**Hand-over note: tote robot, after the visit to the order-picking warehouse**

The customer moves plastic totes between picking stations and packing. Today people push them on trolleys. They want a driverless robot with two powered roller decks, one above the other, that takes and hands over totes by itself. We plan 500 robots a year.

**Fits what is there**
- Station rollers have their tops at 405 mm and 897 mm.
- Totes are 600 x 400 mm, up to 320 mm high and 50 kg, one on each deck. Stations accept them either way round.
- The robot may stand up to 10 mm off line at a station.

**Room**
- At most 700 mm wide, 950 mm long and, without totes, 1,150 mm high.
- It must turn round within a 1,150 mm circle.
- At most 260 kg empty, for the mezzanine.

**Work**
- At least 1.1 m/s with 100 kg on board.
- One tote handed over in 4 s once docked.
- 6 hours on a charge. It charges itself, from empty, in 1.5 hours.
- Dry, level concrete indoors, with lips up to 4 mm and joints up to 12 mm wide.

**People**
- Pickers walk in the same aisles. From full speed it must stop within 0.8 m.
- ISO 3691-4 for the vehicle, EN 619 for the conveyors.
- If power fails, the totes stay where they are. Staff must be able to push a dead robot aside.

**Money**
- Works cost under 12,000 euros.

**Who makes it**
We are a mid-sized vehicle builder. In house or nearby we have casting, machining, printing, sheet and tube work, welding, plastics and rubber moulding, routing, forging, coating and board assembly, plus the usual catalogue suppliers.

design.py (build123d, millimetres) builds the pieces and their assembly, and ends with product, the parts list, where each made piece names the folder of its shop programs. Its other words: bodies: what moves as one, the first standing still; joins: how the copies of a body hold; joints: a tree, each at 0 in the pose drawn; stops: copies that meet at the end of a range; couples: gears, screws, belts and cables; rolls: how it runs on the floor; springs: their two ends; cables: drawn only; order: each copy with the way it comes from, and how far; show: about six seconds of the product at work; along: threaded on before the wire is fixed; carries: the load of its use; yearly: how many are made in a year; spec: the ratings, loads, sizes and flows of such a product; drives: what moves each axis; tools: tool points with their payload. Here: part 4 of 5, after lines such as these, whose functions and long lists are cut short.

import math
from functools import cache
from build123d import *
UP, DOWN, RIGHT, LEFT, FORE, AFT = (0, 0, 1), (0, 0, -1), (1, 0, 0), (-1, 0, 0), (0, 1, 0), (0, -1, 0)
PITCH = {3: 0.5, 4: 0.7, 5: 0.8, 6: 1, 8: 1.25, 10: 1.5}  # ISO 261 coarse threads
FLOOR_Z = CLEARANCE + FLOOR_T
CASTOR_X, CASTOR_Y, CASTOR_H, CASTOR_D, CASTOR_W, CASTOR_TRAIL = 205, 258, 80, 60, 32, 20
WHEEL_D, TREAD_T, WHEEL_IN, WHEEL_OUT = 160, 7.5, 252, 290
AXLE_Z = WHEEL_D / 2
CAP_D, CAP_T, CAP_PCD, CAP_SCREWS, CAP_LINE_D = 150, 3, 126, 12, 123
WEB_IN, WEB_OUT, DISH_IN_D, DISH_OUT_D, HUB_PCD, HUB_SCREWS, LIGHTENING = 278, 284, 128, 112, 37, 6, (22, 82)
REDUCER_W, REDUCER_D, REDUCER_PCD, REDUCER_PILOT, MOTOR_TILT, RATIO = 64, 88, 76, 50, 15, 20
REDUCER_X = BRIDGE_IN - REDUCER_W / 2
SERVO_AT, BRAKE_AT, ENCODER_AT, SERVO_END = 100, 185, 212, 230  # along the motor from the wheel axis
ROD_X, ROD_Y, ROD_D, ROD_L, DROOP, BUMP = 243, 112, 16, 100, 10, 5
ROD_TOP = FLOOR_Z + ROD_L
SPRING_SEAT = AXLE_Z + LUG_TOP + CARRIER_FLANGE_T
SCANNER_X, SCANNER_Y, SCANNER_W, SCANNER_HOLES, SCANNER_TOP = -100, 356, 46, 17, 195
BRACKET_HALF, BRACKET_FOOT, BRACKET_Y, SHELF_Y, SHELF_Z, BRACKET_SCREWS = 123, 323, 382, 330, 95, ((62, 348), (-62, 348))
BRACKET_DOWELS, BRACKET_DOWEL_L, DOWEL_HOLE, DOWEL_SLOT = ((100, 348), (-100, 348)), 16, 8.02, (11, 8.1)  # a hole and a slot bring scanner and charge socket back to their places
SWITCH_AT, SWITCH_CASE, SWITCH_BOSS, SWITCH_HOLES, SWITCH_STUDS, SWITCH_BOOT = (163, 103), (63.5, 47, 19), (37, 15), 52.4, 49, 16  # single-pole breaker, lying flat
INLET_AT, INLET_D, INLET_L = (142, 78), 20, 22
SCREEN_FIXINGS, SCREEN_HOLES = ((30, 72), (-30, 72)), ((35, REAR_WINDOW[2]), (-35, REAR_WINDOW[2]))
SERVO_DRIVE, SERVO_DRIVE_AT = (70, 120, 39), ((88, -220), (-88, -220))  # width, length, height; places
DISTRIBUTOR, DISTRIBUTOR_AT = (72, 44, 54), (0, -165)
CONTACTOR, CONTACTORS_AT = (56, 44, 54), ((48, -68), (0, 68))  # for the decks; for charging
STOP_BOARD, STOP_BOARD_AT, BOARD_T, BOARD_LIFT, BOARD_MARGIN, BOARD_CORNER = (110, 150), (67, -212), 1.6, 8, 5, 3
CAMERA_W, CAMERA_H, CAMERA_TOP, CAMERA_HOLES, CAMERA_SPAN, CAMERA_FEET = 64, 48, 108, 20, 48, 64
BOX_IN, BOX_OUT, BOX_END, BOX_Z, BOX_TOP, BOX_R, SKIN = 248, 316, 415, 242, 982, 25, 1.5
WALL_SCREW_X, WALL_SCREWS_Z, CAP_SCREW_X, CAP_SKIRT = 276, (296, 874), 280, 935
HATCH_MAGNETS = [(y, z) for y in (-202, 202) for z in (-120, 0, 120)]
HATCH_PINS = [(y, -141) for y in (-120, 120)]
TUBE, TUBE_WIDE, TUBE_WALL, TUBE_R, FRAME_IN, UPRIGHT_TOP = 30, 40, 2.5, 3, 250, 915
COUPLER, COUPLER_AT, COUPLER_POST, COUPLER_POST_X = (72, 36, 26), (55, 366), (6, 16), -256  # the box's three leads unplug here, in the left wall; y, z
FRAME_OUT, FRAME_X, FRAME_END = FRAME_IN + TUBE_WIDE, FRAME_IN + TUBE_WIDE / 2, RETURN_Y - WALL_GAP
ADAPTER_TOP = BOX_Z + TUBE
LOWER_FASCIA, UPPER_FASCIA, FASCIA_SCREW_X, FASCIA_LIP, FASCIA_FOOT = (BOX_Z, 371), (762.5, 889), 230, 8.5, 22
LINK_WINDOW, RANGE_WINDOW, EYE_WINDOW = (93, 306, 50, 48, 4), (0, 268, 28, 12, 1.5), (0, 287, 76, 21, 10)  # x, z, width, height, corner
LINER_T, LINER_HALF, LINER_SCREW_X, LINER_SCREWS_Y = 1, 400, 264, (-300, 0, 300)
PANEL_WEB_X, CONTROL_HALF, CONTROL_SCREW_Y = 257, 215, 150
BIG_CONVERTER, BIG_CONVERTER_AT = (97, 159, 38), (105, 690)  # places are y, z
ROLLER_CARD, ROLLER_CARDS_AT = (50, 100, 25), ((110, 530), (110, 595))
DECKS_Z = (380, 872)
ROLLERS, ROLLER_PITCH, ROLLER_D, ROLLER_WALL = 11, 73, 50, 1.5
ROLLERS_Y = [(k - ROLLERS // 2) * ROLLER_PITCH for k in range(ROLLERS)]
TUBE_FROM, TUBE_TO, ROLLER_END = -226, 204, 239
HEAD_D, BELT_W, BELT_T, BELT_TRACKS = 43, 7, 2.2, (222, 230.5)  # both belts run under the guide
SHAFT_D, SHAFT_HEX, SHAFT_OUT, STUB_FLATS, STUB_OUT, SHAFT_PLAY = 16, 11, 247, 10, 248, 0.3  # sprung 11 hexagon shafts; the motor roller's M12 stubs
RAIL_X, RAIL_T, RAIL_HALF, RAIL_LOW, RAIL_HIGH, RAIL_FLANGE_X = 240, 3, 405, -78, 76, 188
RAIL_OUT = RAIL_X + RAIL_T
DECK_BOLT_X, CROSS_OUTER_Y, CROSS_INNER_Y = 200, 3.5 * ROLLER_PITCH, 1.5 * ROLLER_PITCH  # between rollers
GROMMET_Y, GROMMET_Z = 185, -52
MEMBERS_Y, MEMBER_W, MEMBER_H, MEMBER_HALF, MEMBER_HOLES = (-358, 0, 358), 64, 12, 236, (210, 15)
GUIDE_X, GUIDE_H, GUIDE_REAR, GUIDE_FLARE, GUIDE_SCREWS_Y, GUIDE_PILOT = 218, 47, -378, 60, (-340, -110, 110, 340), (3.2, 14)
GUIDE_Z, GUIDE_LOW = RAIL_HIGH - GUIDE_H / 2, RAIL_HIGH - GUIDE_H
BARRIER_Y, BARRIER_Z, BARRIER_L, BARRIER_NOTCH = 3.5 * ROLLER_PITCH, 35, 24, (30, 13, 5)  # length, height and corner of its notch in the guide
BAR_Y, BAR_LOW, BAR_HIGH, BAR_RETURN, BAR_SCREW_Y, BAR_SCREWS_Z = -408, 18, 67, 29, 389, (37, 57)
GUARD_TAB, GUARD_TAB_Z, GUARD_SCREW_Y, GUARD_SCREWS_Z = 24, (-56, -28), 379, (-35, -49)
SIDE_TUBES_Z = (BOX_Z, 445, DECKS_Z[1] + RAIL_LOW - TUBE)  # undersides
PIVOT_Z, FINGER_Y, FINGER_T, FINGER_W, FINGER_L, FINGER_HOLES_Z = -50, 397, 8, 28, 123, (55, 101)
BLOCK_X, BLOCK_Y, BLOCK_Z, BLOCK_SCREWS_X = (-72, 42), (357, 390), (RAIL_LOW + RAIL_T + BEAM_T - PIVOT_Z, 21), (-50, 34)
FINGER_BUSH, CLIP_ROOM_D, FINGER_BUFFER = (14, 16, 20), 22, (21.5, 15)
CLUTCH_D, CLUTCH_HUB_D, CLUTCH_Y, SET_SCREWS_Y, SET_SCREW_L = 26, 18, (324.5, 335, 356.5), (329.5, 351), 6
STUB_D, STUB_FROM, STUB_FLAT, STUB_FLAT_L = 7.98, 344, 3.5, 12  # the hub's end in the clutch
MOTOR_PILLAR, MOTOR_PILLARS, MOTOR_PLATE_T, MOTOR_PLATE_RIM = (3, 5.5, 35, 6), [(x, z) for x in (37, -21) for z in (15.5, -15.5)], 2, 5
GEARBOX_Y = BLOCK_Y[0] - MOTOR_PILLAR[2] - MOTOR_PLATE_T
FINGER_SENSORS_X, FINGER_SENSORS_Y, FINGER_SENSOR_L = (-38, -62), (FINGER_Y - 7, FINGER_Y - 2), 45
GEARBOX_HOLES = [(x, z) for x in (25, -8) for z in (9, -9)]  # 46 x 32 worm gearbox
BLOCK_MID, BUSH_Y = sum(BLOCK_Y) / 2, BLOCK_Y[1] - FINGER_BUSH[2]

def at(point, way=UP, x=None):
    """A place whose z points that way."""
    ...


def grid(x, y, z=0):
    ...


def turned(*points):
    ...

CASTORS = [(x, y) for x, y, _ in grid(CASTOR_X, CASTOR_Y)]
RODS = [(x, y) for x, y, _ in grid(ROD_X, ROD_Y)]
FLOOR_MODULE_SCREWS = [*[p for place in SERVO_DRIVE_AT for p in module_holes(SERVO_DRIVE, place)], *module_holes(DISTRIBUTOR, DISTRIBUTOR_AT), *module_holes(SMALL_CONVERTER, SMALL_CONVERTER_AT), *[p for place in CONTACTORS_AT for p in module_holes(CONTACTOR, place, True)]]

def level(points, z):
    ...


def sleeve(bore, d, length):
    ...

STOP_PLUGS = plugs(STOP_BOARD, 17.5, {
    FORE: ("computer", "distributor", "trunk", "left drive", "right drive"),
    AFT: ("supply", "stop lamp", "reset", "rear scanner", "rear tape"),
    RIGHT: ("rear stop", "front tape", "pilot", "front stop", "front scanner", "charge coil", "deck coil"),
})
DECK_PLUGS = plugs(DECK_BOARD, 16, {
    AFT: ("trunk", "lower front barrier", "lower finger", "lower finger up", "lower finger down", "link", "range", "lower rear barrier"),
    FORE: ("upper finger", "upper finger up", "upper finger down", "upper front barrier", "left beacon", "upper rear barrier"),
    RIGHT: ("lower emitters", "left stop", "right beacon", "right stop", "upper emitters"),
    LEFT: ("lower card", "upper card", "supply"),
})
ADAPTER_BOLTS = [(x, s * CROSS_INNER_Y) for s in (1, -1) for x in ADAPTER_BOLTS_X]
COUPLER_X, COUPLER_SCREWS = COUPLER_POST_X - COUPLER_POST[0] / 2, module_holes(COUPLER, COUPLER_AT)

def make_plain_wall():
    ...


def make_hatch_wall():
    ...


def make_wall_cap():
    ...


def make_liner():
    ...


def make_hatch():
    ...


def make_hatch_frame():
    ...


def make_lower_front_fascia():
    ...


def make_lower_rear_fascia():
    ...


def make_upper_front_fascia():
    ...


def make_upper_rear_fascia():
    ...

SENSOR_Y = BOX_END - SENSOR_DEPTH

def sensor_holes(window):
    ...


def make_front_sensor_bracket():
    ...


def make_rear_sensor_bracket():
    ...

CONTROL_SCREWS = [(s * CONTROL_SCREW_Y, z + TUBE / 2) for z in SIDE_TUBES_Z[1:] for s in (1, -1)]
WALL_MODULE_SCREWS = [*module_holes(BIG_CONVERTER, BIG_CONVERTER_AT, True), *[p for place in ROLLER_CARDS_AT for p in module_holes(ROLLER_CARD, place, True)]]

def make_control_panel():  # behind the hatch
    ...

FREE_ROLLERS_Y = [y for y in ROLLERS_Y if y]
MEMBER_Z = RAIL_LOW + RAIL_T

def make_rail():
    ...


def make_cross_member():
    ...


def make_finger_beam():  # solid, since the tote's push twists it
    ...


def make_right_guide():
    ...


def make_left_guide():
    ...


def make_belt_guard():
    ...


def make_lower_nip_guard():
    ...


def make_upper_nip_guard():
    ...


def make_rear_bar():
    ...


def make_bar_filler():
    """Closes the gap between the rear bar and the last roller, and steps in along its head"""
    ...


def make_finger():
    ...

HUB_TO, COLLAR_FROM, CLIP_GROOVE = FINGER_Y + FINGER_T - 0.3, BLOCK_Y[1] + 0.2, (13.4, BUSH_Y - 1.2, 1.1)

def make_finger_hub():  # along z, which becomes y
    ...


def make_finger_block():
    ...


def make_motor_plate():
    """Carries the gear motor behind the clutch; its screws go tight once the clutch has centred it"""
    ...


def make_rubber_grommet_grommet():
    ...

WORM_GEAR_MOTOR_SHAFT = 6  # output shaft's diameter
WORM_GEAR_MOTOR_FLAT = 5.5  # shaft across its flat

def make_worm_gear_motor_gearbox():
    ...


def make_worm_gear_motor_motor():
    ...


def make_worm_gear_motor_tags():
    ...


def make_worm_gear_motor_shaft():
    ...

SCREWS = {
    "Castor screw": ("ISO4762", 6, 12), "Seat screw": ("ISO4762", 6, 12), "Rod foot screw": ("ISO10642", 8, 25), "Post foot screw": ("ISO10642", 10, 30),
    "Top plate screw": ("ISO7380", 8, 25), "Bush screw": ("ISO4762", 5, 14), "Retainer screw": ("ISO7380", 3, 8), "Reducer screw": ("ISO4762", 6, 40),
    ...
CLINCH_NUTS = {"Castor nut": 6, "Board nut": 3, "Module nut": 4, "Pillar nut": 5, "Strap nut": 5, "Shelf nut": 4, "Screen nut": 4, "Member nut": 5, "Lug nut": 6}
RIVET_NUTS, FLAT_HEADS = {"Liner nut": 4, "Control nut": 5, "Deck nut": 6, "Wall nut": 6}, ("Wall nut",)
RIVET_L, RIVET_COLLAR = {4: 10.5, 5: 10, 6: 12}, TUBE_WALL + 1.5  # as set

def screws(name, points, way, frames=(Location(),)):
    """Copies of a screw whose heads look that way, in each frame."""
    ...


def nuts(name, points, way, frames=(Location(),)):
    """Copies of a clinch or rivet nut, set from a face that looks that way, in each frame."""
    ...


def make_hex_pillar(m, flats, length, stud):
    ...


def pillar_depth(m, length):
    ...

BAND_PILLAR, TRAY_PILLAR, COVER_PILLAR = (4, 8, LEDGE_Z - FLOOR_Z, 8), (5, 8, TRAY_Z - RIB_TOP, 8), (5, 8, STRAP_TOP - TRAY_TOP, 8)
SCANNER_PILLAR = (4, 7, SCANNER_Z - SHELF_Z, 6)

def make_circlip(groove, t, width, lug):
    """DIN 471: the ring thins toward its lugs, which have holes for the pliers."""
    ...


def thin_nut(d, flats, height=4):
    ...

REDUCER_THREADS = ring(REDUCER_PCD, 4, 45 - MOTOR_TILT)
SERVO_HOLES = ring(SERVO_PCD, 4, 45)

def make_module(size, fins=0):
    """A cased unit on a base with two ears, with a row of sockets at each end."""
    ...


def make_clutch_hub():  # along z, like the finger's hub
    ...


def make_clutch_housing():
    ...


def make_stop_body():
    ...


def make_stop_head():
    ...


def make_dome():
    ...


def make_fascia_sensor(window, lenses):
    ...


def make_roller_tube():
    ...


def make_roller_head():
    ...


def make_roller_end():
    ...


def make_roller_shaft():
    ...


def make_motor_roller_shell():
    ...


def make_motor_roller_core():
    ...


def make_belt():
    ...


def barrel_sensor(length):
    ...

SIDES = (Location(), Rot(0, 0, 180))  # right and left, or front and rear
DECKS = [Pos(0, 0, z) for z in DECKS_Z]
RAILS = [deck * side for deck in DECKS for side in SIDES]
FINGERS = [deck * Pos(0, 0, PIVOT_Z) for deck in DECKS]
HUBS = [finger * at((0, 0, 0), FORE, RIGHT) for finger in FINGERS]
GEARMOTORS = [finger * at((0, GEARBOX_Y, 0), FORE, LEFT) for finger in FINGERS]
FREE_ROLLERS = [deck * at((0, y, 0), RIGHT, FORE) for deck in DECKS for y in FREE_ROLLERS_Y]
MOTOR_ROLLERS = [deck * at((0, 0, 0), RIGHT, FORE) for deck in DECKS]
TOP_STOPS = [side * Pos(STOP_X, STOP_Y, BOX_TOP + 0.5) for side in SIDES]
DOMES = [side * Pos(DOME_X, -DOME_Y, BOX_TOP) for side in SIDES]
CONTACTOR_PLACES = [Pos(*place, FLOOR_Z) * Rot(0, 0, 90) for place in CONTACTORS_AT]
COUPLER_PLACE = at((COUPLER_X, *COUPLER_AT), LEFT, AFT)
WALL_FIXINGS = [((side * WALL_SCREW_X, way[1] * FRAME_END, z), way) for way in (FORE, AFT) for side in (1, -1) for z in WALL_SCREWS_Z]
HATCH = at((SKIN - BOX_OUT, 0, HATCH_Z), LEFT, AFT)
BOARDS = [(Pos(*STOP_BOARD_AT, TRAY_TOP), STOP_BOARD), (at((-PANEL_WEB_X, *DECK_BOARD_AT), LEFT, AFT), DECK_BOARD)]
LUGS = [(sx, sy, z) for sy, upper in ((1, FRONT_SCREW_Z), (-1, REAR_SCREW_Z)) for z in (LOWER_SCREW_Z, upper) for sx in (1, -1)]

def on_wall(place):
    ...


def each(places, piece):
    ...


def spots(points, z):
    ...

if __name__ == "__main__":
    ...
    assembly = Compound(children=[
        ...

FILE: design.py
        *nuts("Control nut", [(-FRAME_OUT, y, z) for y, z in CONTROL_SCREWS], LEFT),  # Control nut
        *nuts("Deck nut", grid(DECK_BOLT_X, CROSS_OUTER_Y, RAIL_LOW), UP, DECKS),  # Deck nut
        *[n for point, way in WALL_FIXINGS for n in nuts("Wall nut", [point], way)],  # Wall nut
        *screws("Box bolt", level(ADAPTER_BOLTS, ADAPTER_TOP + TUBE_WALL), UP),  # Box bolt
        *each(SIDES, make_liner()),  # Liner
        *screws("Liner screw", [(LINER_SCREW_X, y, z - LINER_T) for z in SIDE_TUBES_Z[1:] for y in LINER_SCREWS_Y], DOWN, SIDES),  # Liner screw
        *each(RAILS, make_rail()),  # Rail
        *each([deck * Pos(0, y, MEMBER_Z) for deck in DECKS for y in MEMBERS_Y[:2]], make_cross_member()),  # Cross member
        *nuts("Member nut", grid(*MEMBER_HOLES, 2), UP, [deck * Pos(0, y, MEMBER_Z) for deck in DECKS for y in MEMBERS_Y[:2]]),  # Member nut
        *each([deck * Pos(0, MEMBERS_Y[2], MEMBER_Z) for deck in DECKS], make_finger_beam()),  # Finger beam
        *screws("Member screw", [(MEMBER_HOLES[0], y + s * MEMBER_HOLES[1], RAIL_LOW) for y in MEMBERS_Y for s in (1, -1)], DOWN, RAILS),  # Member screw
        *each([roller * Pos(0, 0, TUBE_FROM) for roller in FREE_ROLLERS], make_roller_tube()),  # Roller tube
        *each(FREE_ROLLERS, make_roller_head()),  # Roller head
        *each(FREE_ROLLERS, make_roller_end()),  # Roller end
        *each(FREE_ROLLERS, make_roller_shaft()),  # Roller shaft
        *each(MOTOR_ROLLERS, make_motor_roller_core()),  # Motor roller core
        *each(MOTOR_ROLLERS, make_motor_roller_shell()),  # Motor roller shell
        *each([rail * at((RAIL_OUT, 0, 0), RIGHT, FORE) for rail in RAILS], thin_nut(12, 17)),  # Motor roller nut
        *each([deck * at((BELT_TRACKS[k % 2], y + ROLLER_PITCH / 2, 0), RIGHT, FORE) for deck in DECKS for k, y in enumerate(ROLLERS_Y[:-1])], make_belt()),  # Belt
        *each(DECKS, make_belt_guard()),  # Belt guard
        *each(DECKS, make_right_guide()),  # Right guide
        *each(DECKS, make_left_guide()),  # Left guide
        *screws("Guide screw", [(RAIL_OUT, y, GUIDE_Z) for y in GUIDE_SCREWS_Y], RIGHT, RAILS),  # Guide screw
        *each([deck * at((-RAIL_OUT - 4, s * BARRIER_Y, BARRIER_Z), RIGHT) for deck in DECKS for s in (1, -1)], barrel_sensor(BARRIER_L)),  # Light barrier
        *each([deck * at((RAIL_OUT + 4, s * BARRIER_Y, BARRIER_Z), LEFT) for deck in DECKS for s in (1, -1)], barrel_sensor(BARRIER_L)),  # Emitter
        *each([rail * at((RAIL_OUT, s * BARRIER_Y, BARRIER_Z), RIGHT, FORE) for rail in RAILS for s in (1, -1)], thin_nut(8, 13)),  # Barrier nut
        *each([rail * at((RAIL_OUT, s * GROMMET_Y, GROMMET_Z), RIGHT) for rail in RAILS for s in (1, -1)], make_rubber_grommet_grommet()),  # Grommet
        *each(RAILS[:2], make_lower_nip_guard()),  # Lower nip guard
        *each(RAILS[2:], make_upper_nip_guard()),  # Upper nip guard
        *screws("Guard screw", [(RAIL_OUT, s * GUARD_SCREW_Y, z) for s in (1, -1) for z in GUARD_SCREWS_Z], RIGHT, RAILS),  # Guard screw
        *each(DECKS, make_rear_bar()),  # Rear bar
        *each(DECKS, make_bar_filler()),  # Bar filler
        *screws("Bar screw", [(RAIL_OUT, -BAR_SCREW_Y, z) for z in BAR_SCREWS_Z], RIGHT, DECKS),  # Bar screw
        *screws("Bar screw", [(-RAIL_OUT, -BAR_SCREW_Y, z) for z in BAR_SCREWS_Z], LEFT, DECKS),  # Bar screw
        *screws("Deck bolt", grid(DECK_BOLT_X, CROSS_OUTER_Y, MEMBER_Z), UP, DECKS),  # Deck bolt
        *each(FINGERS, make_finger_block()),  # Finger block
        *each([hub * Pos(0, 0, BUSH_Y) for hub in HUBS], sleeve(FINGER_BUSH[0] + 0.02, FINGER_BUSH[1] + 0.05, FINGER_BUSH[2])),  # Finger bush
        *each(HUBS, make_finger_hub()),  # Finger hub
        *each([hub * Pos(0, 0, CLIP_GROOVE[1] + 0.05) * Rot(0, 0, 180) for hub in HUBS], make_circlip(CLIP_GROOVE[0], 1, 2.1, 3.5)),  # Circlip
        *each(HUBS, make_clutch_housing()),  # Clutch housing
        *each(HUBS, make_clutch_hub()),  # Clutch hub
        *each([finger * at((x, BLOCK_Y[0], z), AFT, RIGHT) for finger in FINGERS for x, z in MOTOR_PILLARS], make_hex_pillar(*MOTOR_PILLAR)),  # Motor pillar
        *each(FINGERS, make_motor_plate()),  # Motor plate
        *screws("Motor plate screw", [(x, GEARBOX_Y, z) for x, z in MOTOR_PILLARS], AFT, FINGERS),  # Motor plate screw
        *each(GEARMOTORS, make_worm_gear_motor_gearbox()),  # Finger gearbox
        *each(GEARMOTORS, make_worm_gear_motor_motor()),  # Finger motor
        *each(GEARMOTORS, make_worm_gear_motor_tags()),  # Finger motor tags
        *each([motor * Rot(0, 0, 90) for motor in GEARMOTORS], make_worm_gear_motor_shaft()),  # Finger gearbox shaft
        *screws("Gearbox screw", [(x, GEARBOX_Y + MOTOR_PLATE_T, z) for x, z in GEARBOX_HOLES], FORE, FINGERS),  # Gearbox screw
        *screws("Set screw", [(0, y, flat + SET_SCREW_L) for y, flat in zip(SET_SCREWS_Y, (WORM_GEAR_MOTOR_FLAT - WORM_GEAR_MOTOR_SHAFT / 2, STUB_FLAT))], UP, FINGERS),  # Set screw
        *each([finger * at((x, y - FINGER_SENSOR_L, 0), FORE) for finger in FINGERS for x, y in zip(FINGER_SENSORS_X, FINGER_SENSORS_Y)], barrel_sensor(FINGER_SENSOR_L)),  # Finger sensor
        *each([finger * at((x, BLOCK_Y[0], 0), AFT, UP) for finger in FINGERS for x in FINGER_SENSORS_X], thin_nut(8, 13)),  # Sensor nut
        *each([finger * at((FINGER_BUFFER[0], BLOCK_Y[1], FINGER_BUFFER[1]), FORE) for finger in FINGERS], turned((0, -10), (2, -10), (2, 0), (7.5, 0), (7.5, 15), (0, 15))),  # Finger buffer
        *each(FINGERS, make_finger()),  # Finger
        *each([hub * Pos(0, 0, FINGER_Y + FINGER_T) for hub in HUBS], sleeve(6.4, 18, 1.6)),  # Finger washer
        *screws("Finger screw", [(0, FINGER_Y + FINGER_T + 1.6, 0)], FORE, FINGERS),  # Finger screw
        *screws("Flag screw", [(FINGER_SENSORS_X[0], FINGER_Y, 0)], AFT, FINGERS),  # Flag screw
        *screws("Block screw", [(x, BLOCK_MID, MEMBER_Z) for x in BLOCK_SCREWS_X], DOWN, DECKS),  # Block screw
        Location() * make_control_panel(),  # Control panel-1
        *screws("Control screw", [(-FRAME_OUT - 2, y, z) for y, z in CONTROL_SCREWS], LEFT),  # Control screw
        *nuts("Module nut", [(2 - PANEL_WEB_X, y, z) for y, z in WALL_MODULE_SCREWS], RIGHT),  # Module nut
        on_wall(BIG_CONVERTER_AT) * make_module(BIG_CONVERTER, 10),  # Deck converter-1
        *each([on_wall(place) for place in ROLLER_CARDS_AT], make_module(ROLLER_CARD)),  # Roller card
        *screws("Wall module screw", [(-PANEL_WEB_X - 3, y, z) for y, z in WALL_MODULE_SCREWS], LEFT),  # Wall module screw
        COUPLER_PLACE * make_module(COUPLER),  # Trunk coupler-1
        *screws("Coupler screw", [(COUPLER_X - 3, y, z) for y, z in COUPLER_SCREWS], LEFT),  # Coupler screw
        SIDES[0] * make_lower_front_fascia(),  # Lower front fascia-1
        SIDES[0] * make_upper_front_fascia(),  # Upper front fascia-1
        SIDES[1] * make_lower_rear_fascia(),  # Lower rear fascia-1
        SIDES[1] * make_upper_rear_fascia(),  # Upper rear fascia-1
        SIDES[0] * make_front_sensor_bracket(),  # Front sensor bracket-1
        SIDES[1] * make_rear_sensor_bracket(),  # Rear sensor bracket-1
        SIDES[0] * make_fascia_sensor(LINK_WINDOW, [(u, -18, 5) for u in (-19, 19)]),  # Docking link-1
        SIDES[0] * make_fascia_sensor(RANGE_WINDOW, [(u, 0, 7) for u in (-6, 6)]),  # Range sensor-1
        SIDES[1] * make_fascia_sensor(EYE_WINDOW, [(u, 0, 9) for u in (-27, -14, 8, 24)]),  # Depth camera-1
        *screws("Sensor screw", [(x, SENSOR_Y - SKIN, z) for w in (LINK_WINDOW, RANGE_WINDOW) for x, z in sensor_holes(w)], AFT),  # Sensor screw
        *screws("Sensor screw", [(x, SENSOR_Y - SKIN, z) for x, z in sensor_holes(EYE_WINDOW)], AFT, SIDES[1:]),  # Sensor screw
        *[s for sx, sy, z in LUGS for s in screws("Skin screw", [(sx * FASCIA_SCREW_X, sy * BOX_END, z)], (0, sy, 0))],  # Skin screw
        SIDES[0] * make_plain_wall(),  # Plain wall-1
        SIDES[1] * make_hatch_wall(),  # Hatch wall-1
        *each(SIDES, make_wall_cap()),  # Wall cap
        *screws("Skin screw", [(s * WALL_SCREW_X, BOX_END, z) for s in (1, -1) for z in WALL_SCREWS_Z], FORE, SIDES),  # Skin screw
        *screws("Wall cap screw", [(CAP_SCREW_X, 0, BOX_TOP)], UP, SIDES),  # Wall cap screw
        *each([stop * Pos(0, 0, -0.5) for stop in TOP_STOPS], sleeve(16.2, 32, 0.5)),  # Stop legend
        *each(TOP_STOPS, make_stop_body()),  # Stop button body
        *each(TOP_STOPS, make_stop_head()),  # Stop button head
        *each(DOMES, make_dome()),  # Beacon
        HATCH * make_hatch_frame(),  # Hatch frame-1
        *each([HATCH * p for p in spots(HATCH_MAGNETS, -3)], turned((0, 0), (5, 0), (5, 3), (0, 3))),  # Magnet
        HATCH * make_hatch(),  # Hatch-1
        *each([HATCH * p for p in spots(HATCH_PINS, 0)], turned((0, 0), (2.5, 0), (2.5, -9), (1.5, -10), (0, -10))),  # Hatch pin
    ])


# ---- The product


def made(material, finish, *names):
    return {name: {"folder": name.lower().replace(" ", "_"), "material": material, "finish": finish} for name in names}


def unit(name, material, finish, grams, *threads):
    return {"bought": name, "material": material, "finish": finish, "grams": grams, **({"threads": list(threads)} if threads else {})}


def thread(d, start, way, length, male=False, pitch=None):
    return {"male": male, "d": d, "pitch": pitch or PITCH[d], "from": list(start), "to": list(Vector(start) + Vector(way) * length)}


def hex_pillar(size, grams):
    m, flats, length, stud = size
    return unit(f"male-female hexagon standoff M{m} x {length} + {stud}, {flats} across flats, steel", "steel", "zinc steel", grams, thread(m, (0, 0, 0), DOWN, stud, True), thread(m, (0, 0, length), DOWN, pillar_depth(m, length)))


def fascia_sensor(name, window, grams):
    return unit(name, "aluminium", "black plastic", grams, *[thread(3, (x, SENSOR_Y, z), FORE, 6) for x, z in sensor_holes(window)])


STEEL, SHEET, ALUMINIUM, TURNING = "mild steel S235", "steel DC01", "aluminium 6061-T6", "free-cutting steel 11SMnPb30"
WHITE, DARK, BLACK = "#f0f0f0 paint", "#38393b paint", "#1c1c1e paint"
CASTOR = "low swivel castor for guided vehicles, top plate 76 x 76, 60 x 32 polyurethane, 150 kg"
REDUCER = "right-angle planetary reducer 20:1, hollow keyed output 20, keyed input for a 60 mm servo flange, 40 N m"
SERVO = "brushless servo motor 48 V 400 W, 1.27 N m, 3000 rpm, 60 mm flange, with 24 V 7 W spring brake, its varistor, and 17-bit encoder"
ROLLER = "conveyor roller 50 x 1.5 x 479, zinc-plated steel, sealed ball bearings, 43 mm ribbed-belt head, sprung 11 mm hexagon shaft, 35 kg"
MOTOR_ROLLER = "motor roller 50 x 480, brushless 24 V 40 W, 26.67:1, 25 m/min, Hall sensors, spring-applied holding brake of 3.5 N m, ribbed-belt head, IP54"
GEARMOTOR = "worm gear motor 24 V 30 rpm, 0.5 N m, 46 x 32, shaft 6 mm"
CLUTCH = "friction slip coupling 26 x 32, bores 6 and 8, preset to 1.1 N m both ways"
STOP_BUTTON = "emergency stop button 16 mm, 25 mm head, twist release, 2 NC"
FLUSH_STOP = "emergency stop button 16 mm, low 40 mm head, 2 NC"
M16 = thread(16, (0, 0, -0.5), DOWN, 9, True, 1)
DARK_SCREWS = ("Skin screw", "Wall cap screw", "Wheel cap screw", "Cover screw")

PIECES = {
    **made(STEEL, DARK, "Floor plate", "Long rib", "Inner rib", "Outer rib", "Front rim", "Rear rim", "Hatch frame"),
    **made(STEEL, BLACK, "Mount plate", "Drum", "Adapter plate", "Rail", "Rear bar", "Bar filler", "Lower nip guard", "Upper nip guard"),
    **made(SHEET, BLACK, "Belt guard"),
    **made("alloy steel 42CrMo4", BLACK, "Finger"),  # from quenched and tempered plate
    **made(STEEL, WHITE, "Sill", "Upright", "Side tube", "Base tube", "Lower deck tube", "Upper deck tube", "Cap post", "Coupler post", "Fascia lug"),
    **made(STEEL, "zinc steel", "Castor seat", "Top plate", "Retainer", "End bracket", "Stop stay", "Service bracket", "Battery strap", "Finger beam"),
    **made(SHEET, WHITE, "Plain wall", "Hatch wall", "Wall cap", "Hatch", "Lower front fascia", "Upper front fascia", "Lower rear fascia", "Upper rear fascia", "Front sensor bracket", "Rear sensor bracket"),
    **made(SHEET, DARK, "Liner"),
    **made(SHEET, "zinc steel", "Tray", "Camera bracket", "Screen plate", "Control panel", "Cross member", "Motor plate"),
    **made(TURNING, "zinc steel", "Plate post", "Pedestal post"),
    **made(TURNING, "blackened steel", "Bearing spacer", "Bush carrier"),
    **made("alloy steel 42CrMo4", "blackened steel", "Finger hub"),  # from quenched and tempered bar
    **made("hardened shaft steel", "ground steel", "Guide rod"),
    **made("steel C45", "blackened steel", "Axle"),
    **made("spring steel", "blackened steel", "Spring"),
    **made(ALUMINIUM, "aluminium", "Bridge", "Wheel hub", "Finger block"),
    **made("aluminium 5052-H32", "#38393b anodised aluminium", "Wheel cap"),
    **made("TPU", "#333436 plastic", "Tread"),
    **made("ABS", "#dcdde0 plastic", "Front band", "Rear band"),
    **made("ABS", "#2c2d2f plastic", "Front panel", "Rear panel", "Front cover", "Front side cover", "Rear cover", "Rear side cover", "Wheel arch"),
    **made("rubber EPDM", "black rubber", "Bumper"),
    **made("rubber EPDM", "#2c2d2f rubber", "Service flap"),
    **made("HDPE", "black plastic", "Right guide", "Left guide"),
    **made("FR4", "green", "Stop board", "Deck board"),
    **{name: {"bought": f"{kind} {'' if kind == 'TAPPING' else 'M'}{d}x{length}", **({"finish": "blackened steel"} if name in DARK_SCREWS else {})} for name, (kind, d, length) in SCREWS.items()},
    **{f"Wheel bearing {side} ring": {"bought": "BEARING 6005"} for side in ("outer", "inner")},
    **{name: {"bought": f"CLINCH M{m}"} for name, m in CLINCH_NUTS.items()},
    **{name: {**unit(f"{'flat-head' if name in FLAT_HEADS else 'countersunk'} knurled rivet nut M{m}, steel", "steel", "zinc steel", m / 2, thread(m, (0, 0, -RIVET_COLLAR), DOWN, RIVET_L[m] - RIVET_COLLAR)), "set": True} for name, m in RIVET_NUTS.items()},
    "Dowel": {"bought": "ISO2338 8x20"},
    "Bracket dowel": {"bought": f"ISO2338 8x{BRACKET_DOWEL_L}"},
    "Magnet": {"bought": "MAGNET 10x3"},
    "Bump buffer": {"bought": "FOOT 16x6"},
    "Motor roller nut": unit("flat nut M12 x 1, 17 across flats x 4, steel", "steel", "zinc steel", 4.5, thread(12, (0, 0, 0), UP, 4, pitch=1)),
    **{name: {"bought": "ISO4035 M8x1"} for name in ("Barrier nut", "Sensor nut", "Lamp nut")},
    "Key": unit("parallel key DIN6885 A 6 x 6 x 32, steel C45", "steel C45", "bright steel", 8.68),
    "Axle circlip": {**unit("shaft circlip DIN 471 25 x 1.2, groove 23.9 x 1.3", "spring steel", "blackened steel", 1.9), "flexible": True},
    "Finger washer": unit("large or penny washer ISO7093 M6, 18 x 1.6, zinc steel", "steel", "zinc steel", 2.8),
    "Circlip": {**unit("shaft circlip DIN 471 14 x 1, groove 13.4 x 1.1", "spring steel", "blackened steel", 0.65), "flexible": True},
    "Hatch pin": unit("weld pin 5 x 10, ISO 13918 UT, steel", "steel", "steel", 1.5),
    "Droop buffer": unit("self-adhesive rubber buffer washer 17 x 32 x 3", "rubber", "black rubber", 2),
    "Battery pad": unit("self-adhesive sponge rubber strip 25 x 4 x 180", "rubber", "black rubber", 9),  # drawn as its strap squeezes it, to 3
    "Trunk bush": unit("flanged cable bush for an 80 mm hole", "pa6", "black plastic", 11),
    "Trunk coupler": unit("surface-mounted coupler with three keyed sockets a side: 60 V 16 A, 8-pole signal, USB", "pa6", "grey plastic", 90),
    "Finger buffer": unit("rubber bump stop 15 x 15 with M4 stud", "rubber", "black rubber", 6, thread(4, (0, 0, 0), DOWN, 10, True)),
    "Grommet": {**unit("rubber grommet for a 20 mm hole, 20 x 15, 3 mm panel", "rubber", "black rubber", 2.17), "flexible": True},
    "Ball bush": unit("self-aligning linear ball bush 16 x 26 x 36 with wipers, 2200 N, 2400 N static", "bearing steel", "black plastic", 30),
    "Finger bush": unit("wrapped composite bush 14 x 16 x 20", "steel", "bronze", 7),
    "Panel nut": unit("panel ring nut M16 x 1", "pa6", "grey plastic", 1.5, thread(16, (0, 0, 0), UP, 4, pitch=1)),
    "Inlet nut": unit("flat lock nut M20 x 1, 24 across flats x 4, brass", "brass", "nickel", 6, thread(INLET_D, (0, 0, 0), UP, 4, pitch=1)),
    "Motor pillar": hex_pillar(MOTOR_PILLAR, 7),
    "Band pillar": hex_pillar(BAND_PILLAR, 49),
    "Tray pillar": hex_pillar(TRAY_PILLAR, 19),
    "Cover pillar": hex_pillar(COVER_PILLAR, 34),
    "Scanner pillar": hex_pillar(SCANNER_PILLAR, 9),
    "Board pillar": unit("male-female hexagon standoff M3 x 8 + 6, 5.5 across flats, brass", "brass", "brass", 1.78, thread(3, (0, 0, -0.75), DOWN, 5.25, True), thread(3, (0, 0, BOARD_LIFT), DOWN, 6)),
    "Castor plate": unit(CASTOR, "steel", "zinc steel", 280),
    "Castor fork": unit(CASTOR, "steel", "zinc steel", 230),
    "Castor wheel": unit(CASTOR, "polyurethane on aluminium", "#b03020 plastic", 180),
    "Reducer housing": unit(REDUCER, "aluminium", "aluminium", 2100, *[thread(5, (x, SERVO_AT, z), AFT, 12) for x, z in SERVO_HOLES], *[thread(6, (s * REDUCER_W / 2, y, z), (-s, 0, 0), 12) for s in (1, -1) for y, z in REDUCER_THREADS]),

    "Reducer output": unit(REDUCER, "steel", "steel", 290),
    "Reducer input": unit(REDUCER, "steel", "steel", 110),
    "Servo stator": unit(SERVO, "aluminium", "black paint", 900),
    "Servo rotor": unit(SERVO, "steel", "steel", 420),
    "Servo brake": unit(SERVO, "steel", "dark grey paint", 400),
    "Servo encoder": unit(SERVO, "pa6", "red plastic", 90),
    "Servo drive": unit("servo drive 48 V, 12 A, 36 A peak, CAN, two-channel safe torque off, quick-stop input and encoder output", "aluminium", "black paint", 420),
    "Contactor": unit("DC contactor 80 V 50 A with mirror contact, coil 24 V 4 W", "pa6", "black plastic", 220),
    "Power distributor": unit("solid-state power distributor 60 V 50 A, four electronic fuses of 2 to 15 A with soft start, enable input, reset by CAN", "aluminium", "aluminium", 260),
    "Safety controller": unit("configurable safety controller 24 V 4 W, PL e, with OSSD, 8k2 edge and encoder inputs, ramp-monitored safe stop, two safe brake outputs of 1 A, monitored reset and CAN", "pa6", "yellow plastic", 320),
    "Chassis converter": unit("DC-DC converter 48 to 24 V, 120 W, with 5 A input fuse", "aluminium", "aluminium", 300),
    "Deck converter": unit("DC-DC converter 48 to 24 V, 240 W", "aluminium", "aluminium", 780),
    "Roller card": unit("motor roller driver card 24 V 4 A with brake output", "abs", "blue plastic", 120),
    "Radio": unit("industrial Wi-Fi client 24 V 4 W with built-in aerials", "abs", "grey plastic", 130),
    "Computer": unit("fanless navigation computer 24 V 25 W with inertial sensor and CAN", "aluminium", "dark grey paint", 950),
    "Battery": unit("lithium iron phosphate battery 51.2 V 24 Ah with protection board, on/off input, CAN, 50 A load fuse, a dock port with 40 A fuse and a hand-charge port with diode and 16 A fuse", "steel", "black paint", 12000),
    "Main switch": unit("single-pole DC circuit breaker 80 V 50 A with toggle and M6 studs, 63.5 x 47 x 19", "pa6", "black plastic", 110, *[thread(3, (s * SWITCH_HOLES / 2, 0, 0), AFT, 6) for s in (1, -1)]),
    "Service inlet": unit("keyed touch-proof panel socket M20 x 1, four poles, 60 V 16 A", "pa6", "black plastic", 22, thread(INLET_D, (0, 0, -0.5), DOWN, 12, True, 1)),
    "Floor camera": unit("floor code camera 24 V 6 W with ring light", "aluminium", "black paint", 260, *[thread(4, (s * CAMERA_HOLES, 0, 0), DOWN, 8) for s in (1, -1)]),
    "Laser scanner": unit("laser scanner 24 V 4 W with two OSSD outputs and four switched fields", "abs", "#222326 plastic", 170),
    "Charge socket": unit("docking charge socket 60 V 30 A with lead-in funnel and two pilot pins", "pa6", "black plastic", 240, *[thread(4, (s * SCANNER_HOLES, SCANNER_Y, SHELF_Z), UP, 9) for s in (1, -1)]),
    "Touchscreen": unit("touchscreen module 3.2 inch, 24 V 2 W", "abs", "#3a3b3e plastic", 95, *[thread(3, (x, BRACKET_Y + 2, z), FORE, 6) for x, z in SCREEN_HOLES]),
    "Tape switch": unit("safety tape switch 10 x 3, self-adhesive, normally open with 8k2 end resistor, 24 V", "pvc", "yellow plastic", 28),
    "Chassis stop body": unit(FLUSH_STOP, "pa6", "black plastic", 10, M16),
    "Chassis stop head": unit(FLUSH_STOP, "pa6", "#48494c plastic", 7),
    "Stop button body": unit(STOP_BUTTON, "pa6", "red plastic", 10, M16),
    "Stop button head": unit(STOP_BUTTON, "pa6", "#e01010 plastic", 6),
    "Stop legend": unit("yellow legend washer for a 16 mm stop button", "pvc", "#f0a020 plastic", 0.4),
    "Push button": unit("short black plastic panel key, M16, momentary, 24 V 1 A", "pa6", "#3a3b3e plastic", 8, M16),
    "Pilot lamp": unit("LED pilot lamp M8 x 1, 24 V 0.2 W", "pc", "black plastic", 1, thread(8, (0, 0, -0.5), DOWN, 8, True, 1)),
    "Beacon": unit("LED dome beacon 48 mm with sounder, 24 V 2 W", "pc", "white plastic", 40, M16),
    "Docking link": fascia_sensor("infrared data link 24 V 1 W", LINK_WINDOW, 60),
    "Range sensor": fascia_sensor("time-of-flight range sensor 24 V 0.5 W", RANGE_WINDOW, 10),
    "Depth camera": fascia_sensor("stereo depth camera 5 V 2 W", EYE_WINDOW, 55),
    "Roller tube": unit(ROLLER, "steel", "zinc steel", 770),
    "Roller shaft": unit(ROLLER, "steel", "zinc steel", 410),
    "Roller head": unit(ROLLER, "pa6", "black plastic", 64),
    "Roller end": unit(ROLLER, "pa6", "black plastic", 49),
    "Motor roller core": unit(MOTOR_ROLLER, "steel", "steel", 2100, *[thread(12, (0, 0, s * RAIL_X), (0, 0, s), STUB_OUT - RAIL_X, True, 1) for s in (1, -1)]),
    "Motor roller shell": unit(MOTOR_ROLLER, "steel", "zinc steel", 950),
    "Belt": unit("elastic ribbed belt 3 PJ 286", "rubber", "black rubber", 5),
    **{name: unit(f"through-beam {part} M8 x 1, 24 V, 2 m range, 10 degree beam", "stainless steel", "nickel", 10, thread(8, (0, 0, 0), UP, BARRIER_L - 1, True, 1)) for name, part in (("Light barrier", "PNP receiver"), ("Emitter", "emitter"))},
    "Finger sensor": unit("inductive sensor M8 x 1, 24 V, PNP, 3 mm range", "brass", "nickel", 16, thread(8, (0, 0, 0), UP, FINGER_SENSOR_L - 1, True, 1)),
    "Clutch hub": unit(CLUTCH, "steel", "blackened steel", 22, thread(4, (0, -CLUTCH_HUB_D / 2, SET_SCREWS_Y[0]), FORE, (CLUTCH_HUB_D - WORM_GEAR_MOTOR_SHAFT) / 2)),
    "Clutch housing": unit(CLUTCH, "aluminium", "aluminium", 34, thread(4, (0, -CLUTCH_D / 2, SET_SCREWS_Y[1]), FORE, (CLUTCH_D - 8) / 2)),
    "Finger gearbox": unit(GEARMOTOR, "zinc alloy", "zinc alloy", 95, *[thread(3, (-x, z, 0), DOWN, 5) for x, z in GEARBOX_HOLES]),
    "Finger motor": unit(GEARMOTOR, "nickel steel", "nickel", 52),
    "Finger motor tags": unit(GEARMOTOR, "brass", "brass", 0.22),
    "Finger gearbox shaft": unit(GEARMOTOR, "steel", "steel", 8.6),
}


def batch(name, count, k=0):
    """The k-th lot of so many copies."""
    return [f"{name}-{k * count + n + 1}" for n in range(count)]


def one(k, *names):
    return [f"{name}-{k + 1}" for name in names]


def put(copies, way=UP, travel=60):
    return {"put": [copies] if isinstance(copies, str) else copies, "from": list(way), "travel": travel}


def first(*copies):
    return {"put": list(copies)}


def built(name, steps, *moves):
    """A group that is built aside, and the step that brings it in along these moves, counted from its place outward."""
    return [{"group": name, "steps": steps}, {"put": ["@" + name], "path": [list(m) for m in moves]}]


BODIES, JOINTS, JOINS, COUPLES, DRIVES, STOPS, SPRINGS, ROLLING = {"frame": []}, [], [], [], [], [], [], []


def hinge(name, on, copies, point, axis, **more):
    BODIES[name] = copies
    JOINTS.append({"name": name, "type": "hinge", "on": on, "moves": name, "at": list(point), "axis": list(axis), **more})


def join(how, base, copies):
    JOINS.extend([copy, base, how] for copy in copies)


def castor(k):
    x, y = CASTORS[k]
    hinge(f"castor {k + 1} swivel", "frame", one(k, "Castor fork"), (x, y, CASTOR_H - 9), UP)
    hinge(f"castor {k + 1} wheel", f"castor {k + 1} swivel", one(k, "Castor wheel"), (x, y - CASTOR_TRAIL, CASTOR_D / 2), RIGHT)
    ROLLING.append([f"castor {k + 1} wheel", f"Castor wheel-{k + 1}"])
    join("press", f"Castor seat-{k + 1}", batch("Castor nut", 4, k))
    steps = [first(f"Castor seat-{k + 1}"), put(batch("Castor nut", 4, k)), put(one(k, "Castor plate", "Castor fork", "Castor wheel"), DOWN, 90), put(batch("Castor screw", 4, k), DOWN, 90)]
    return [*built(f"castor {k + 1}", steps, (0, 0, 110)), put(batch("Seat screw", 4, k))]


def drive_unit(k):
    side, s = ("right", "left")[k], (1, -1)[k]
    out, inward, tilted = (s, 0, 0), (-s, 0, 0), (0, math.cos(math.radians(MOTOR_TILT)), math.sin(math.radians(MOTOR_TILT)))
    outer, inner, carriers, bushes = batch("Wheel bearing outer ring", 2, k), batch("Wheel bearing inner ring", 2, k), batch("Bush carrier", 2, k), batch("Ball bush", 4, k)
    bridge, axle, hub, tread, stator, rotor, output, pinion = one(k, "Bridge", "Axle", "Wheel hub", "Tread", "Servo stator", "Servo rotor", "Reducer output", "Reducer input")
    BODIES[f"{side} bridge"] = [bridge, stator, *one(k, "Retainer", "Reducer housing", "Servo brake", "Servo encoder"), *carriers, *bushes, *outer, *batch("Bush screw", 8, k), *[c for n in ("Retainer screw", "Reducer screw", "Servo screw") for c in batch(n, 4, k)]]
    JOINTS.append({"name": f"{side} suspension", "type": "slide", "on": "frame", "moves": f"{side} bridge", "at": [s * ROD_X, 0, AXLE_Z], "axis": list(UP), "range": [-DROOP, BUMP]})
    STOPS.extend([{"joint": f"{side} suspension", "at": BUMP, "between": [bridge, f"Bump buffer-{k + 1}"]}, {"joint": f"{side} suspension", "at": -DROOP, "between": [carriers[0], f"Droop buffer-{3 * k + 1}"]}])
    SPRINGS.extend({"copy": copy, "from": [f"{side} bridge", [x, y, SPRING_SEAT]], "to": ["frame", [x, y, ROD_TOP]]} for copy, (x, y) in zip(batch("Spring", 2, k), RODS[2 * k:]))
    hinge(f"{side} wheel", f"{side} bridge", [axle, hub, tread, output, *inner, *one(k, "Bearing spacer", "Key", "Axle circlip", "Wheel cap"), *batch("Wheel screw", HUB_SCREWS, k), *batch("Wheel cap screw", CAP_SCREWS, k)], (s * WHEEL_IN, 0, AXLE_Z), RIGHT)
    hinge(f"{side} rotor", f"{side} bridge", [rotor, pinion], (s * REDUCER_X, 0, AXLE_Z), tilted)
    COUPLES.append({"follows": f"{side} rotor", "drive": f"{side} wheel", "ratio": RATIO, "between": [pinion, output], "unit": True})
    DRIVES.append({"joint": f"{side} wheel", "by": [stator, rotor], "rated": 23, "peak": 68, "speed": 900, "brake": True})
    ROLLING.append([f"{side} wheel", tread])
    join("press", bridge, outer)
    join("press", axle, [*inner, f"Key-{k + 1}"])
    join("snap", axle, one(k, "Axle circlip"))
    join("press", carriers[0], bushes[:2])
    join("press", carriers[1], bushes[2:])
    join("overmould", hub, [tread])
    join("glue", f"Top plate-{k + 1}", [f"Bump buffer-{k + 1}"])
    steps = [
        first(bridge), *[step for n, carrier in enumerate(carriers) for step in built(f"{side} carrier {n + 1}", [first(carrier), put(bushes[2 * n], DOWN), put(bushes[2 * n + 1])], (0, 0, 90))],
        put(batch("Bush screw", 4, 2 * k)), put([outer[0], inner[0]], out), put(one(k, "Bearing spacer"), out), put([outer[1], inner[1]], out),
        put(one(k, "Retainer"), out), put(batch("Retainer screw", 4, k), out), put(axle, out, 140), put(one(k, "Axle circlip"), inward, 90), put(one(k, "Key")),
        put([f"Reducer housing-{k + 1}", output, pinion], inward, 90), put(batch("Reducer screw", 4, k), out),
        put([stator, rotor, *one(k, "Servo brake", "Servo encoder")], tilted), put(batch("Servo screw", 4, k), tilted, 140),
        *built(f"{side} wheel", [first(hub), {"put": [tread], "in_place": "poured"}], (60 * s, 0, 0)),  # the tread is injected round the hub in its mould
        put(batch("Wheel screw", HUB_SCREWS, k), out), put(one(k, "Wheel cap"), out), put(batch("Wheel cap screw", CAP_SCREWS, k), out),
    ]
    return [*built(f"{side} drive", steps, (0, 0, 220)), put(batch("Bush screw", 4, 2 * k + 1), UP, 70), put(batch("Spring", 2, k), UP, 130), *built(f"{side} top plate", [first(f"Top plate-{k + 1}"), put(f"Bump buffer-{k + 1}", DOWN)], (0, 0, 80))]


def chassis_end(k):
    out, inward = (FORE, AFT)[k], (AFT, FORE)[k]
    panel_steps = [first(("Front panel-1", "Rear panel-1")[k])]
    steps = [first(f"End bracket-{k + 1}"), put(batch("Shelf nut", 2, k), DOWN, 20)]
    join("press", f"End bracket-{k + 1}", batch("Shelf nut", 2, k) + batch("Screen nut", 2 * k))
    if k:
        panel_steps += [put(batch("Push button", 4), out), put(batch("Panel nut", 6)[2:], inward), put(batch("Pilot lamp", 2), out), put(batch("Lamp nut", 2), inward)]
        steps += [put(batch("Screen nut", 2), inward), put("Screen plate-1", out), put(batch("Screen plate screw", 2), out), put("Touchscreen-1", out), put(batch("Screen screw", 2), inward)]
    else:
        panel_steps += [put("Service flap-1", out)]
        steps += [put("Charge socket-1"), put(batch("Shelf screw", 2), DOWN, 80)]
        join("snap", "Front panel-1", ["Service flap-1"])
    steps += [put(batch("Scanner pillar", 2, k)), put(f"Laser scanner-{k + 1}"), put(batch("Scanner screw", 2, k), UP, 80), *built(f"panel {k + 1}", panel_steps, Vector(out) * 80), put(batch("Panel screw", 4, k), inward, 70)]
    join("glue", ("Front rim-1", "Rear rim-1")[k], one(k, "Tape switch", "Bumper"))
    join("snap", ("Front rim-1", "Rear rim-1")[k], one(k, "Bumper"))
    return [
        put(f"Stop stay-{k + 1}", UP, 100), put(batch("Stay screw", 2, k), UP, 100), *built(f"end {k + 1}", steps, (0, 0, 200)), put(batch("Bracket screw", 2, k), UP, 130),
        put(one(k, "Chassis stop body", "Chassis stop head"), out), put(f"Panel nut-{k + 1}", inward, 28), put(f"Tape switch-{k + 1}", out), put(f"Bumper-{k + 1}", out, 180),
    ]


def battery_strap(k):
    strap, pad = one(k, "Battery strap", "Battery pad")
    join("glue", strap, [pad])
    join("press", strap, batch("Strap nut", 2, k))
    return built(f"strap {k + 1}", [first(strap), put([pad, *batch("Strap nut", 2, k)], DOWN)], (0, 0, 150))


def service_panel():
    steps = [put("Service bracket-1", UP, 100), put(batch("Service screw", 2), UP, 100), put("Service inlet-1", FORE, 80), put("Inlet nut-1", AFT, 25)]
    return [*steps, {"put": ["Main switch-1"], "path": [[0, -26, 0], [30, 0, 0], [0, 0, 110]]}, put(batch("Switch screw", 2), FORE, 80)]


def stop_finger(k):
    name = ("lower", "upper")[k] + " finger"
    case, shaft, housing, bush, hub, clip, finger, washer, screw = one(k, "Finger gearbox", "Finger gearbox shaft", "Finger block", "Finger bush", "Finger hub", "Circlip", "Finger", "Finger washer", "Finger screw")
    clutch, set_screws = one(k, "Clutch housing", "Clutch hub"), batch("Set screw", 2, k)
    hinge(name, "frame", [hub, shaft, clip, finger, washer, screw, *clutch, *set_screws, f"Flag screw-{k + 1}"], (0, BLOCK_Y[1], DECKS_Z[k] + PIVOT_Z), AFT, range=[0, 90])
    DRIVES.append({"joint": name, "by": [case, shaft], "rated": 0.5, "peak": 1.1, "speed": 180, "brake": True})
    join("press", housing, [bush])
    join("snap", hub, [clip])
    steps = [
        first(housing), put(bush, FORE), put(hub, FORE), put(clip, AFT), put(batch("Motor pillar", 4, k), AFT), put(clutch, AFT), put(set_screws[1]),
        *built(f"{name} motor", [first(f"Motor plate-{k + 1}"), put([case, shaft, *one(k, "Finger motor", "Finger motor tags")], AFT), put(batch("Gearbox screw", 4, k), FORE)], (0, -60, 0)),
        put(batch("Motor plate screw", 4, k), AFT), put(set_screws[0]),
        put(batch("Finger sensor", 2, k), AFT), put(batch("Sensor nut", 2, k), AFT), put(f"Finger buffer-{k + 1}", FORE),
        *built(f"{name} blade", [first(finger), put(f"Flag screw-{k + 1}", AFT)], (0, 60, 0)), put(washer, FORE), put(screw, FORE),
    ]
    return [*built(name, steps, (0, 0, 80)), put(batch("Block screw", 2, k), DOWN)]


def free_roller(k, n):
    """Roller n of deck k."""
    index = k * len(FREE_ROLLERS_Y) + FREE_ROLLERS_Y.index(ROLLERS_Y[n])
    tube, head, end, shaft = one(index, "Roller tube", "Roller head", "Roller end", "Roller shaft")
    hinge(roller_joint(k, n), "frame", [tube, head, end], (0, ROLLERS_Y[n], DECKS_Z[k]), LEFT)
    return put([tube, head, end, shaft], RIGHT)


def roller_joint(k, n):
    return ("lower", "upper")[k] + (" rollers" if n == ROLLERS // 2 else f" roller {n + 1}")


def roller_head(k, n):
    return f"Motor roller shell-{k + 1}" if n == ROLLERS // 2 else f"Roller head-{k * len(FREE_ROLLERS_Y) + FREE_ROLLERS_Y.index(ROLLERS_Y[n]) + 1}"


def deck(k):
    middle, (right, left), motor = ROLLERS // 2, (2 * k, 2 * k + 1), one(k, "Motor roller core", "Motor roller shell")
    hinge(roller_joint(k, middle), "frame", motor[1:], (0, 0, DECKS_Z[k]), LEFT)
    DRIVES.append({"joint": roller_joint(k, middle), "by": motor, "rated": 1.5, "peak": 3.5, "speed": 955, "brake": True})
    for n in [*range(middle + 1, ROLLERS), *range(middle - 1, -1, -1)]:
        source = n - 1 if n > middle else n + 1
        COUPLES.append({"follows": roller_joint(k, n), "drive": roller_joint(k, source), "between": [roller_head(k, n), roller_head(k, source)], "belt": f"Belt-{k * (ROLLERS - 1) + min(n, source) + 1}"})
    for n in (2 * k, 2 * k + 1):
        join("press", f"Cross member-{n + 1}", batch("Member nut", 4, n))
    steps = [first(f"Rail-{left + 1}"), put([*batch("Cross member", 2, k), f"Finger beam-{k + 1}"]), put(batch("Member nut", 8, k)), put(batch("Member screw", 6, left), DOWN), *stop_finger(k)]
    steps += [put(batch(("Lower", "Upper")[k] + " nip guard", 2), UP, 140), put(batch("Guard screw", 4, left), LEFT)]
    steps += [free_roller(k, n) for n in range(ROLLERS) if n != middle]
    steps += [put(f"Rail-{right + 1}", RIGHT, 80), put(batch("Member screw", 6, right), DOWN), put(batch("Guard screw", 4, right), RIGHT)]
    steps += built(f"rear bar {k + 1}", [first(f"Rear bar-{k + 1}"), put(f"Bar filler-{k + 1}", DOWN)], (0, -60, 0))
    join("weld", f"Rear bar-{k + 1}", [f"Bar filler-{k + 1}"])  # MIG stitch welds, from below
    wired = [
        {"put": motor, "path": [[0, 0, 110], [0, 850, 0]]},  # in the box it is tilted in, lead first
        {"put": batch("Belt", ROLLERS - 1, k), "in_place": "threaded"},  # each is looped over two heads, with their sprung shafts pressed in
        put(f"Belt guard-{k + 1}", UP, 110), put(one(k, "Right guide", "Left guide")), put(batch("Light barrier", 2, k), LEFT), put(batch("Emitter", 2, k), RIGHT),
    ]
    for rail, way, lot in ((right, RIGHT, k), (left, LEFT, k + 2)):
        steps += [put(batch("Bar screw", 2, lot), way), put(batch("Grommet", 2, rail), way)]
        wired += [put(f"Motor roller nut-{rail + 1}", way), put(batch("Guide screw", 4, rail), way), put(batch("Barrier nut", 2, rail), way)]
        join("snap", f"Rail-{rail + 1}", batch("Grommet", 2, rail))
    bolts = put(batch("Deck bolt", 4, k), UP, 160)
    if k:
        return [*built("upper deck", steps + wired, (0, 0, 220)), bolts]
    return [*built("lower deck", steps, (0, 0, 4), (0, 850, 0)), bolts, *wired]  # what has a lead at its side goes in once the deck is past the uprights


def frame_nuts():
    """Rivet nuts are set after coating. The lugs' nuts go in before the lugs are welded on"""
    steps = [put(batch("Liner nut", 12), DOWN, 20), put(batch("Control nut", 4), LEFT), put(batch("Deck nut", 8), UP, 20)]
    for n in range(4):
        join("stake", f"Side tube-{n + 1}", batch("Liner nut", 3, n))
        join("stake", f"Upright-{(1, 4, 2, 3)[n]}", batch("Wall nut", 2, n))
    for n in range(2):
        join("stake", f"Side tube-{n + 3}", batch("Control nut", 2, n))
        steps += [put(batch("Wall nut", 4, n), (FORE, AFT)[n]), put(batch("Lug nut", 4, n), (AFT, FORE)[n], 12)]
    for k, level_name in enumerate(("Lower", "Upper")):
        for nut, (_, y, _) in zip(batch("Deck nut", 4, k), grid(DECK_BOLT_X, CROSS_OUTER_Y)):
            join("stake", f"{level_name} deck tube-{1 + (y < 0)}", [nut])
    for lug, nut in zip(batch("Fascia lug", 8), batch("Lug nut", 8)):
        join("press", lug, [nut])
    return steps


def box_frame():
    """MIG fillet and butt welds, made in a jig."""
    steps = [first("Base tube-1")]
    for k, out in enumerate((RIGHT, LEFT)):
        sill, uprights, tubes = f"Sill-{k + 1}", batch("Upright", 2, k), batch("Side tube", 2, k)
        ends = (FORE, AFT) if k == 0 else (AFT, FORE)
        side_steps = [first(sill), put(uprights[0], ends[0]), put(uprights[1], ends[1]), put(tubes, out), put(f"Cap post-{k + 1}")]
        lugs = [f"Fascia lug-{n + 1}" for n, lug in enumerate(LUGS) if lug[0] == out[0]]
        steps += built(f"side frame {k + 1}", [*side_steps, put(lugs, (-out[0], 0, 0))], (100 * out[0], 0, 0))
        for upright, end in zip(uprights, ends):
            join("weld", upright, [sill, *tubes, *[f"Fascia lug-{n + 1}" for n, lug in enumerate(LUGS) if lug[:2] == (out[0], end[1])]])
        join("weld", sill, batch("Base tube", 2) + batch("Lower deck tube", 2))
        join("weld", tubes[1], [*batch("Upper deck tube", 2), f"Cap post-{k + 1}"])
    join("weld", "Sill-2", ["Coupler post-1"])
    steps += [put(["Base tube-2", *batch("Lower deck tube", 2)]), {"put": ["Coupler post-1"], "path": [[0, 0, 2], [-80, 0, 0]]}, put(batch("Upper deck tube", 2), UP, 200)]
    return [*built("box frame", steps + frame_nuts(), (0, 0, 60)), put(batch("Box bolt", 8))]


def side_wall(k):
    sheet, cap, s = ("Plain wall-1", "Hatch wall-1")[k], f"Wall cap-{k + 1}", (1, -1)[k]
    steps = [first(sheet), put(cap)]
    join("weld", sheet, [cap])  # TIG, ground flush
    if k:
        steps += [put("Hatch frame-1", RIGHT, 80), put(batch("Magnet", len(HATCH_MAGNETS)), RIGHT, 80)]
        join("weld", sheet, ["Hatch frame-1"])  # spot welds
        join("glue", "Hatch frame-1", batch("Magnet", len(HATCH_MAGNETS)))
    steps += [put(one(k, "Stop legend", "Beacon")), put(one(k, "Stop button body", "Stop button head")), put([f"Panel nut-{7 + k}", f"Panel nut-{9 + k}"], DOWN)]
    return built(f"wall {k + 1}", steps, (0, 0, 50), (100 * s, 0, 0))


def lower_fascia(k):
    end, out, inward = ("front", "rear")[k], (FORE, AFT)[k], (AFT, FORE)[k]
    sheet, bracket = f"Lower {end} fascia-1", f"{end.title()} sensor bracket-1"
    join("weld", sheet, [bracket])  # spot welds
    steps = [first(sheet), put(bracket, inward), put((["Docking link-1", "Range sensor-1"], ["Depth camera-1"])[k], out), put((batch("Sensor screw", 4), batch("Sensor screw", 2, 2))[k], inward)]
    return [*built(f"lower {end} fascia", steps, Vector(out) * 60), put(f"Upper {end} fascia-1", out), put(batch("Skin screw", 4, k), out)]


join("weld", "Floor plate-1", [*batch("Long rib", 2), *batch("Inner rib", 2), *batch("Outer rib", 4), "Front rim-1", "Rear rim-1"])  # MIG stitch welds
join("weld", "Drum-1", ["Mount plate-1", "Adapter plate-1"])  # MIG fillets
join("press", "Adapter plate-1", batch("Dowel", 2))
join("press", "Floor plate-1", batch("Bracket dowel", 4))
join("glue", "Floor plate-1", batch("Droop buffer", 4))
join("glue", "Mount plate-1", ["Trunk bush-1"])
join("glue", "Adapter plate-1", ["Trunk bush-2"])
TRAY_NUTS, CONTROL_NUTS = batch("Pillar nut", 4) + batch("Module nut", 6) + batch("Board nut", 4), batch("Module nut", 6, 1) + batch("Board nut", 4, 1)
join("press", "Tray-1", TRAY_NUTS)
join("press", "Control panel-1", CONTROL_NUTS)
join("weld", "Hatch-1", batch("Hatch pin", 2))  # stud welds
join("magnet", "Hatch-1", batch("Magnet", len(HATCH_MAGNETS)))

# All screws of the wheels, suspension, rollers and fingers go in with medium thread locker
# Service: the main switch and the service inlet lie behind the front flap, the box's three plugs behind the left wall. A wheel arch pulls off once its two
# screws are slack; the two cover halves on that side then lift 6 and slide off sideways, which bares the battery's plugs. The battery is drawn out at the
# front by its handle, tilted over the rim, once the band, the stop button, the straps and the end bracket are off. That bracket goes back onto its dowels,
# so scanner and charge socket keep their aim. All fuses outside the battery reset without being touched.
ORDER = [
    first("Floor plate-1"), put(batch("Long rib", 2)), put(batch("Inner rib", 2) + batch("Outer rib", 4)), put("Front rim-1", FORE, 400), put("Rear rim-1", AFT, 400), put(batch("Bracket dowel", 4)),
    *[step for k in range(4) for step in castor(k)],
    put(batch("Guide rod", 4) + batch("Plate post", 2) + batch("Pedestal post", 4)), put(batch("Rod foot screw", 6) + batch("Post foot screw", 4), DOWN), put(batch("Droop buffer", 4), UP, 170),
    *drive_unit(0), *drive_unit(1), put(batch("Top plate screw", 6)),
    put([*batch("Servo drive", 2), *batch("Contactor", 2), "Power distributor-1", "Chassis converter-1"], UP, 170), put(batch("Floor module screw", len(FLOOR_MODULE_SCREWS)), UP, 170),
    *built("camera", [first("Camera bracket-1"), put("Floor camera-1", DOWN, 80), put(batch("Camera screw", 2))], (0, 0, 170)), put(batch("Camera foot screw", 2), UP, 170),
    put(batch("Tray pillar", 4) + batch("Band pillar", 8), UP, 170), *built("tray", [first("Tray-1"), put(TRAY_NUTS, DOWN)], (0, 0, 100)),
    put(batch("Tray screw", 4) + batch("Cover pillar", 4) + batch("Board pillar", 4) + ["Computer-1", "Safety controller-1", "Radio-1"], UP, 110),
    put(batch("Computer screw", 6), UP, 100), put("Stop board-1", UP, 100), put(batch("Board screw", 4), UP, 100),
    put("Battery-1", UP, 170), *battery_strap(0), *battery_strap(1), put(batch("Strap screw", 4), UP, 150),
    *service_panel(), *chassis_end(0), *chassis_end(1),
    put("Front band-1", FORE, 360), {"put": ["Rear band-1"], "path": [[0, -3, 0], [0, 0, 160]]}, put(batch("Band screw", 8)),
    *built("pedestal", [first("Mount plate-1"), put("Drum-1"), put("Adapter plate-1"), put(batch("Dowel", 2)), put("Trunk bush-1", DOWN), put("Trunk bush-2")], (0, 0, 60)),
    put(batch("Post head screw", 4), UP, 110),
    *[{"put": [f"{name} cover-1"], "path": [[0, 0, 6], [400 * s, 0, 0]]} for name, s in (("Front", 1), ("Front side", -1), ("Rear", -1), ("Rear side", 1))], put(batch("Cover screw", 8)),
    put("Wheel arch-1", RIGHT), put("Wheel arch-2", LEFT), put(batch("Arch screw", 4)),
    *box_frame(),
    *[step for k, s in enumerate((1, -1)) for step in ({"put": [f"Liner-{k + 1}"], "path": [[-45 * s, 0, 0], [0, 850, 0]]}, put(batch("Liner screw", 6, k), DOWN, 30))],
    *deck(0), *deck(1),
    *built("controls", [first("Control panel-1"), put(CONTROL_NUTS, RIGHT), put(["Deck converter-1", *batch("Roller card", 2), *batch("Board pillar", 4, 1)], LEFT), put("Deck board-1", LEFT), put(batch("Wall module screw", 6) + batch("Board screw", 4, 1), LEFT)], (-80, 0, 0)),
    put(batch("Control screw", 4), LEFT), put("Trunk coupler-1", LEFT), put(batch("Coupler screw", 2), LEFT), *lower_fascia(0), *lower_fascia(1), *side_wall(0), *side_wall(1),
    put(batch("Skin screw", 4, 2), FORE), put(batch("Skin screw", 4, 3), AFT), put(batch("Wall cap screw", 2)),
    *built("hatch", [first("Hatch-1"), put(batch("Hatch pin", 2), RIGHT)], (-60, 0, 0)),
]


def cable(d, colour, *corners, sprung=None):
    """A cable along straight runs between these corners, which it rounds. With sprung, it starts on that body and hangs free after its first corner."""
    points = [Vector(c) for c in corners]
    ways = [(b - a).normalized() for a, b in zip(points, points[1:])]
    marks = [(points[0], ways[0])]
    for corner, before, after in zip(points[1:], ways, ways[1:]):
        reach = 3.6 * d * math.tan(math.radians(before.get_angle(after)) / 2)
        marks += [(corner - before * reach, before), (corner + after * reach, after)]
    marks.append((points[-1], ways[-1]))
    return {"d": d, "finish": f"{colour} rubber", "through": [[sprung if sprung and k < 3 else "frame", list(p), list(way)] for k, (p, way) in enumerate(marks)]}


def spot(place, *point):
    return (place * Pos(*point)).position


def board_lead(k, name, length):
    """A board's socket, and the point where its cable has run straight out so far."""
    (x, y), way = (STOP_PLUGS, DECK_PLUGS)[k][name]
    return [spot(BOARDS[k][0], x + way[0] * run, y + way[1] * run, BOARD_LIFT + BOARD_T + 3.7) for run in (0, length)]


def socket(size, place, k, end):
    """Socket k (-1, 0 or 1) at one end of a module, which stands at this place."""
    return spot(place, k * (size[0] - 8) / 3, end * size[1] / 2, size[2] - 12)


def lead_out(size, place, k, end, run):
    """That socket, and the point where its cable has run straight out so far."""
    return [socket(size, place, k, end), socket(size, place * Pos(0, end * run, 0), k, end)]


DRIVE_PLACES, CARD_PLACES, DECK_SUPPLY = spots(SERVO_DRIVE_AT, FLOOR_Z), [on_wall(place) for place in ROLLER_CARDS_AT], on_wall(BIG_CONVERTER_AT)
LANE, OUTER_LANE, TRUNK_Z = -298, -307, ADAPTER_TOP + TUBE / 2  # in the left wall; between the sill and the lower deck
COUPLER_DROP = COUPLER_AT[1] - COUPLER[1] / 2 - TRUNK_Z


def drive(k, n, end, run):
    return lead_out(SERVO_DRIVE, DRIVE_PLACES[k], n * (1, -1)[k], end, run)


def distributor(n, end, run):
    return lead_out(DISTRIBUTOR, Pos(*DISTRIBUTOR_AT, FLOOR_Z), n, end, run)


def contactor(k, n, end, run):
    return lead_out(CONTACTOR, CONTACTOR_PLACES[k], n, end, run)


def coupler(n, end, run):
    return lead_out(COUPLER, COUPLER_PLACE, n, end, run)
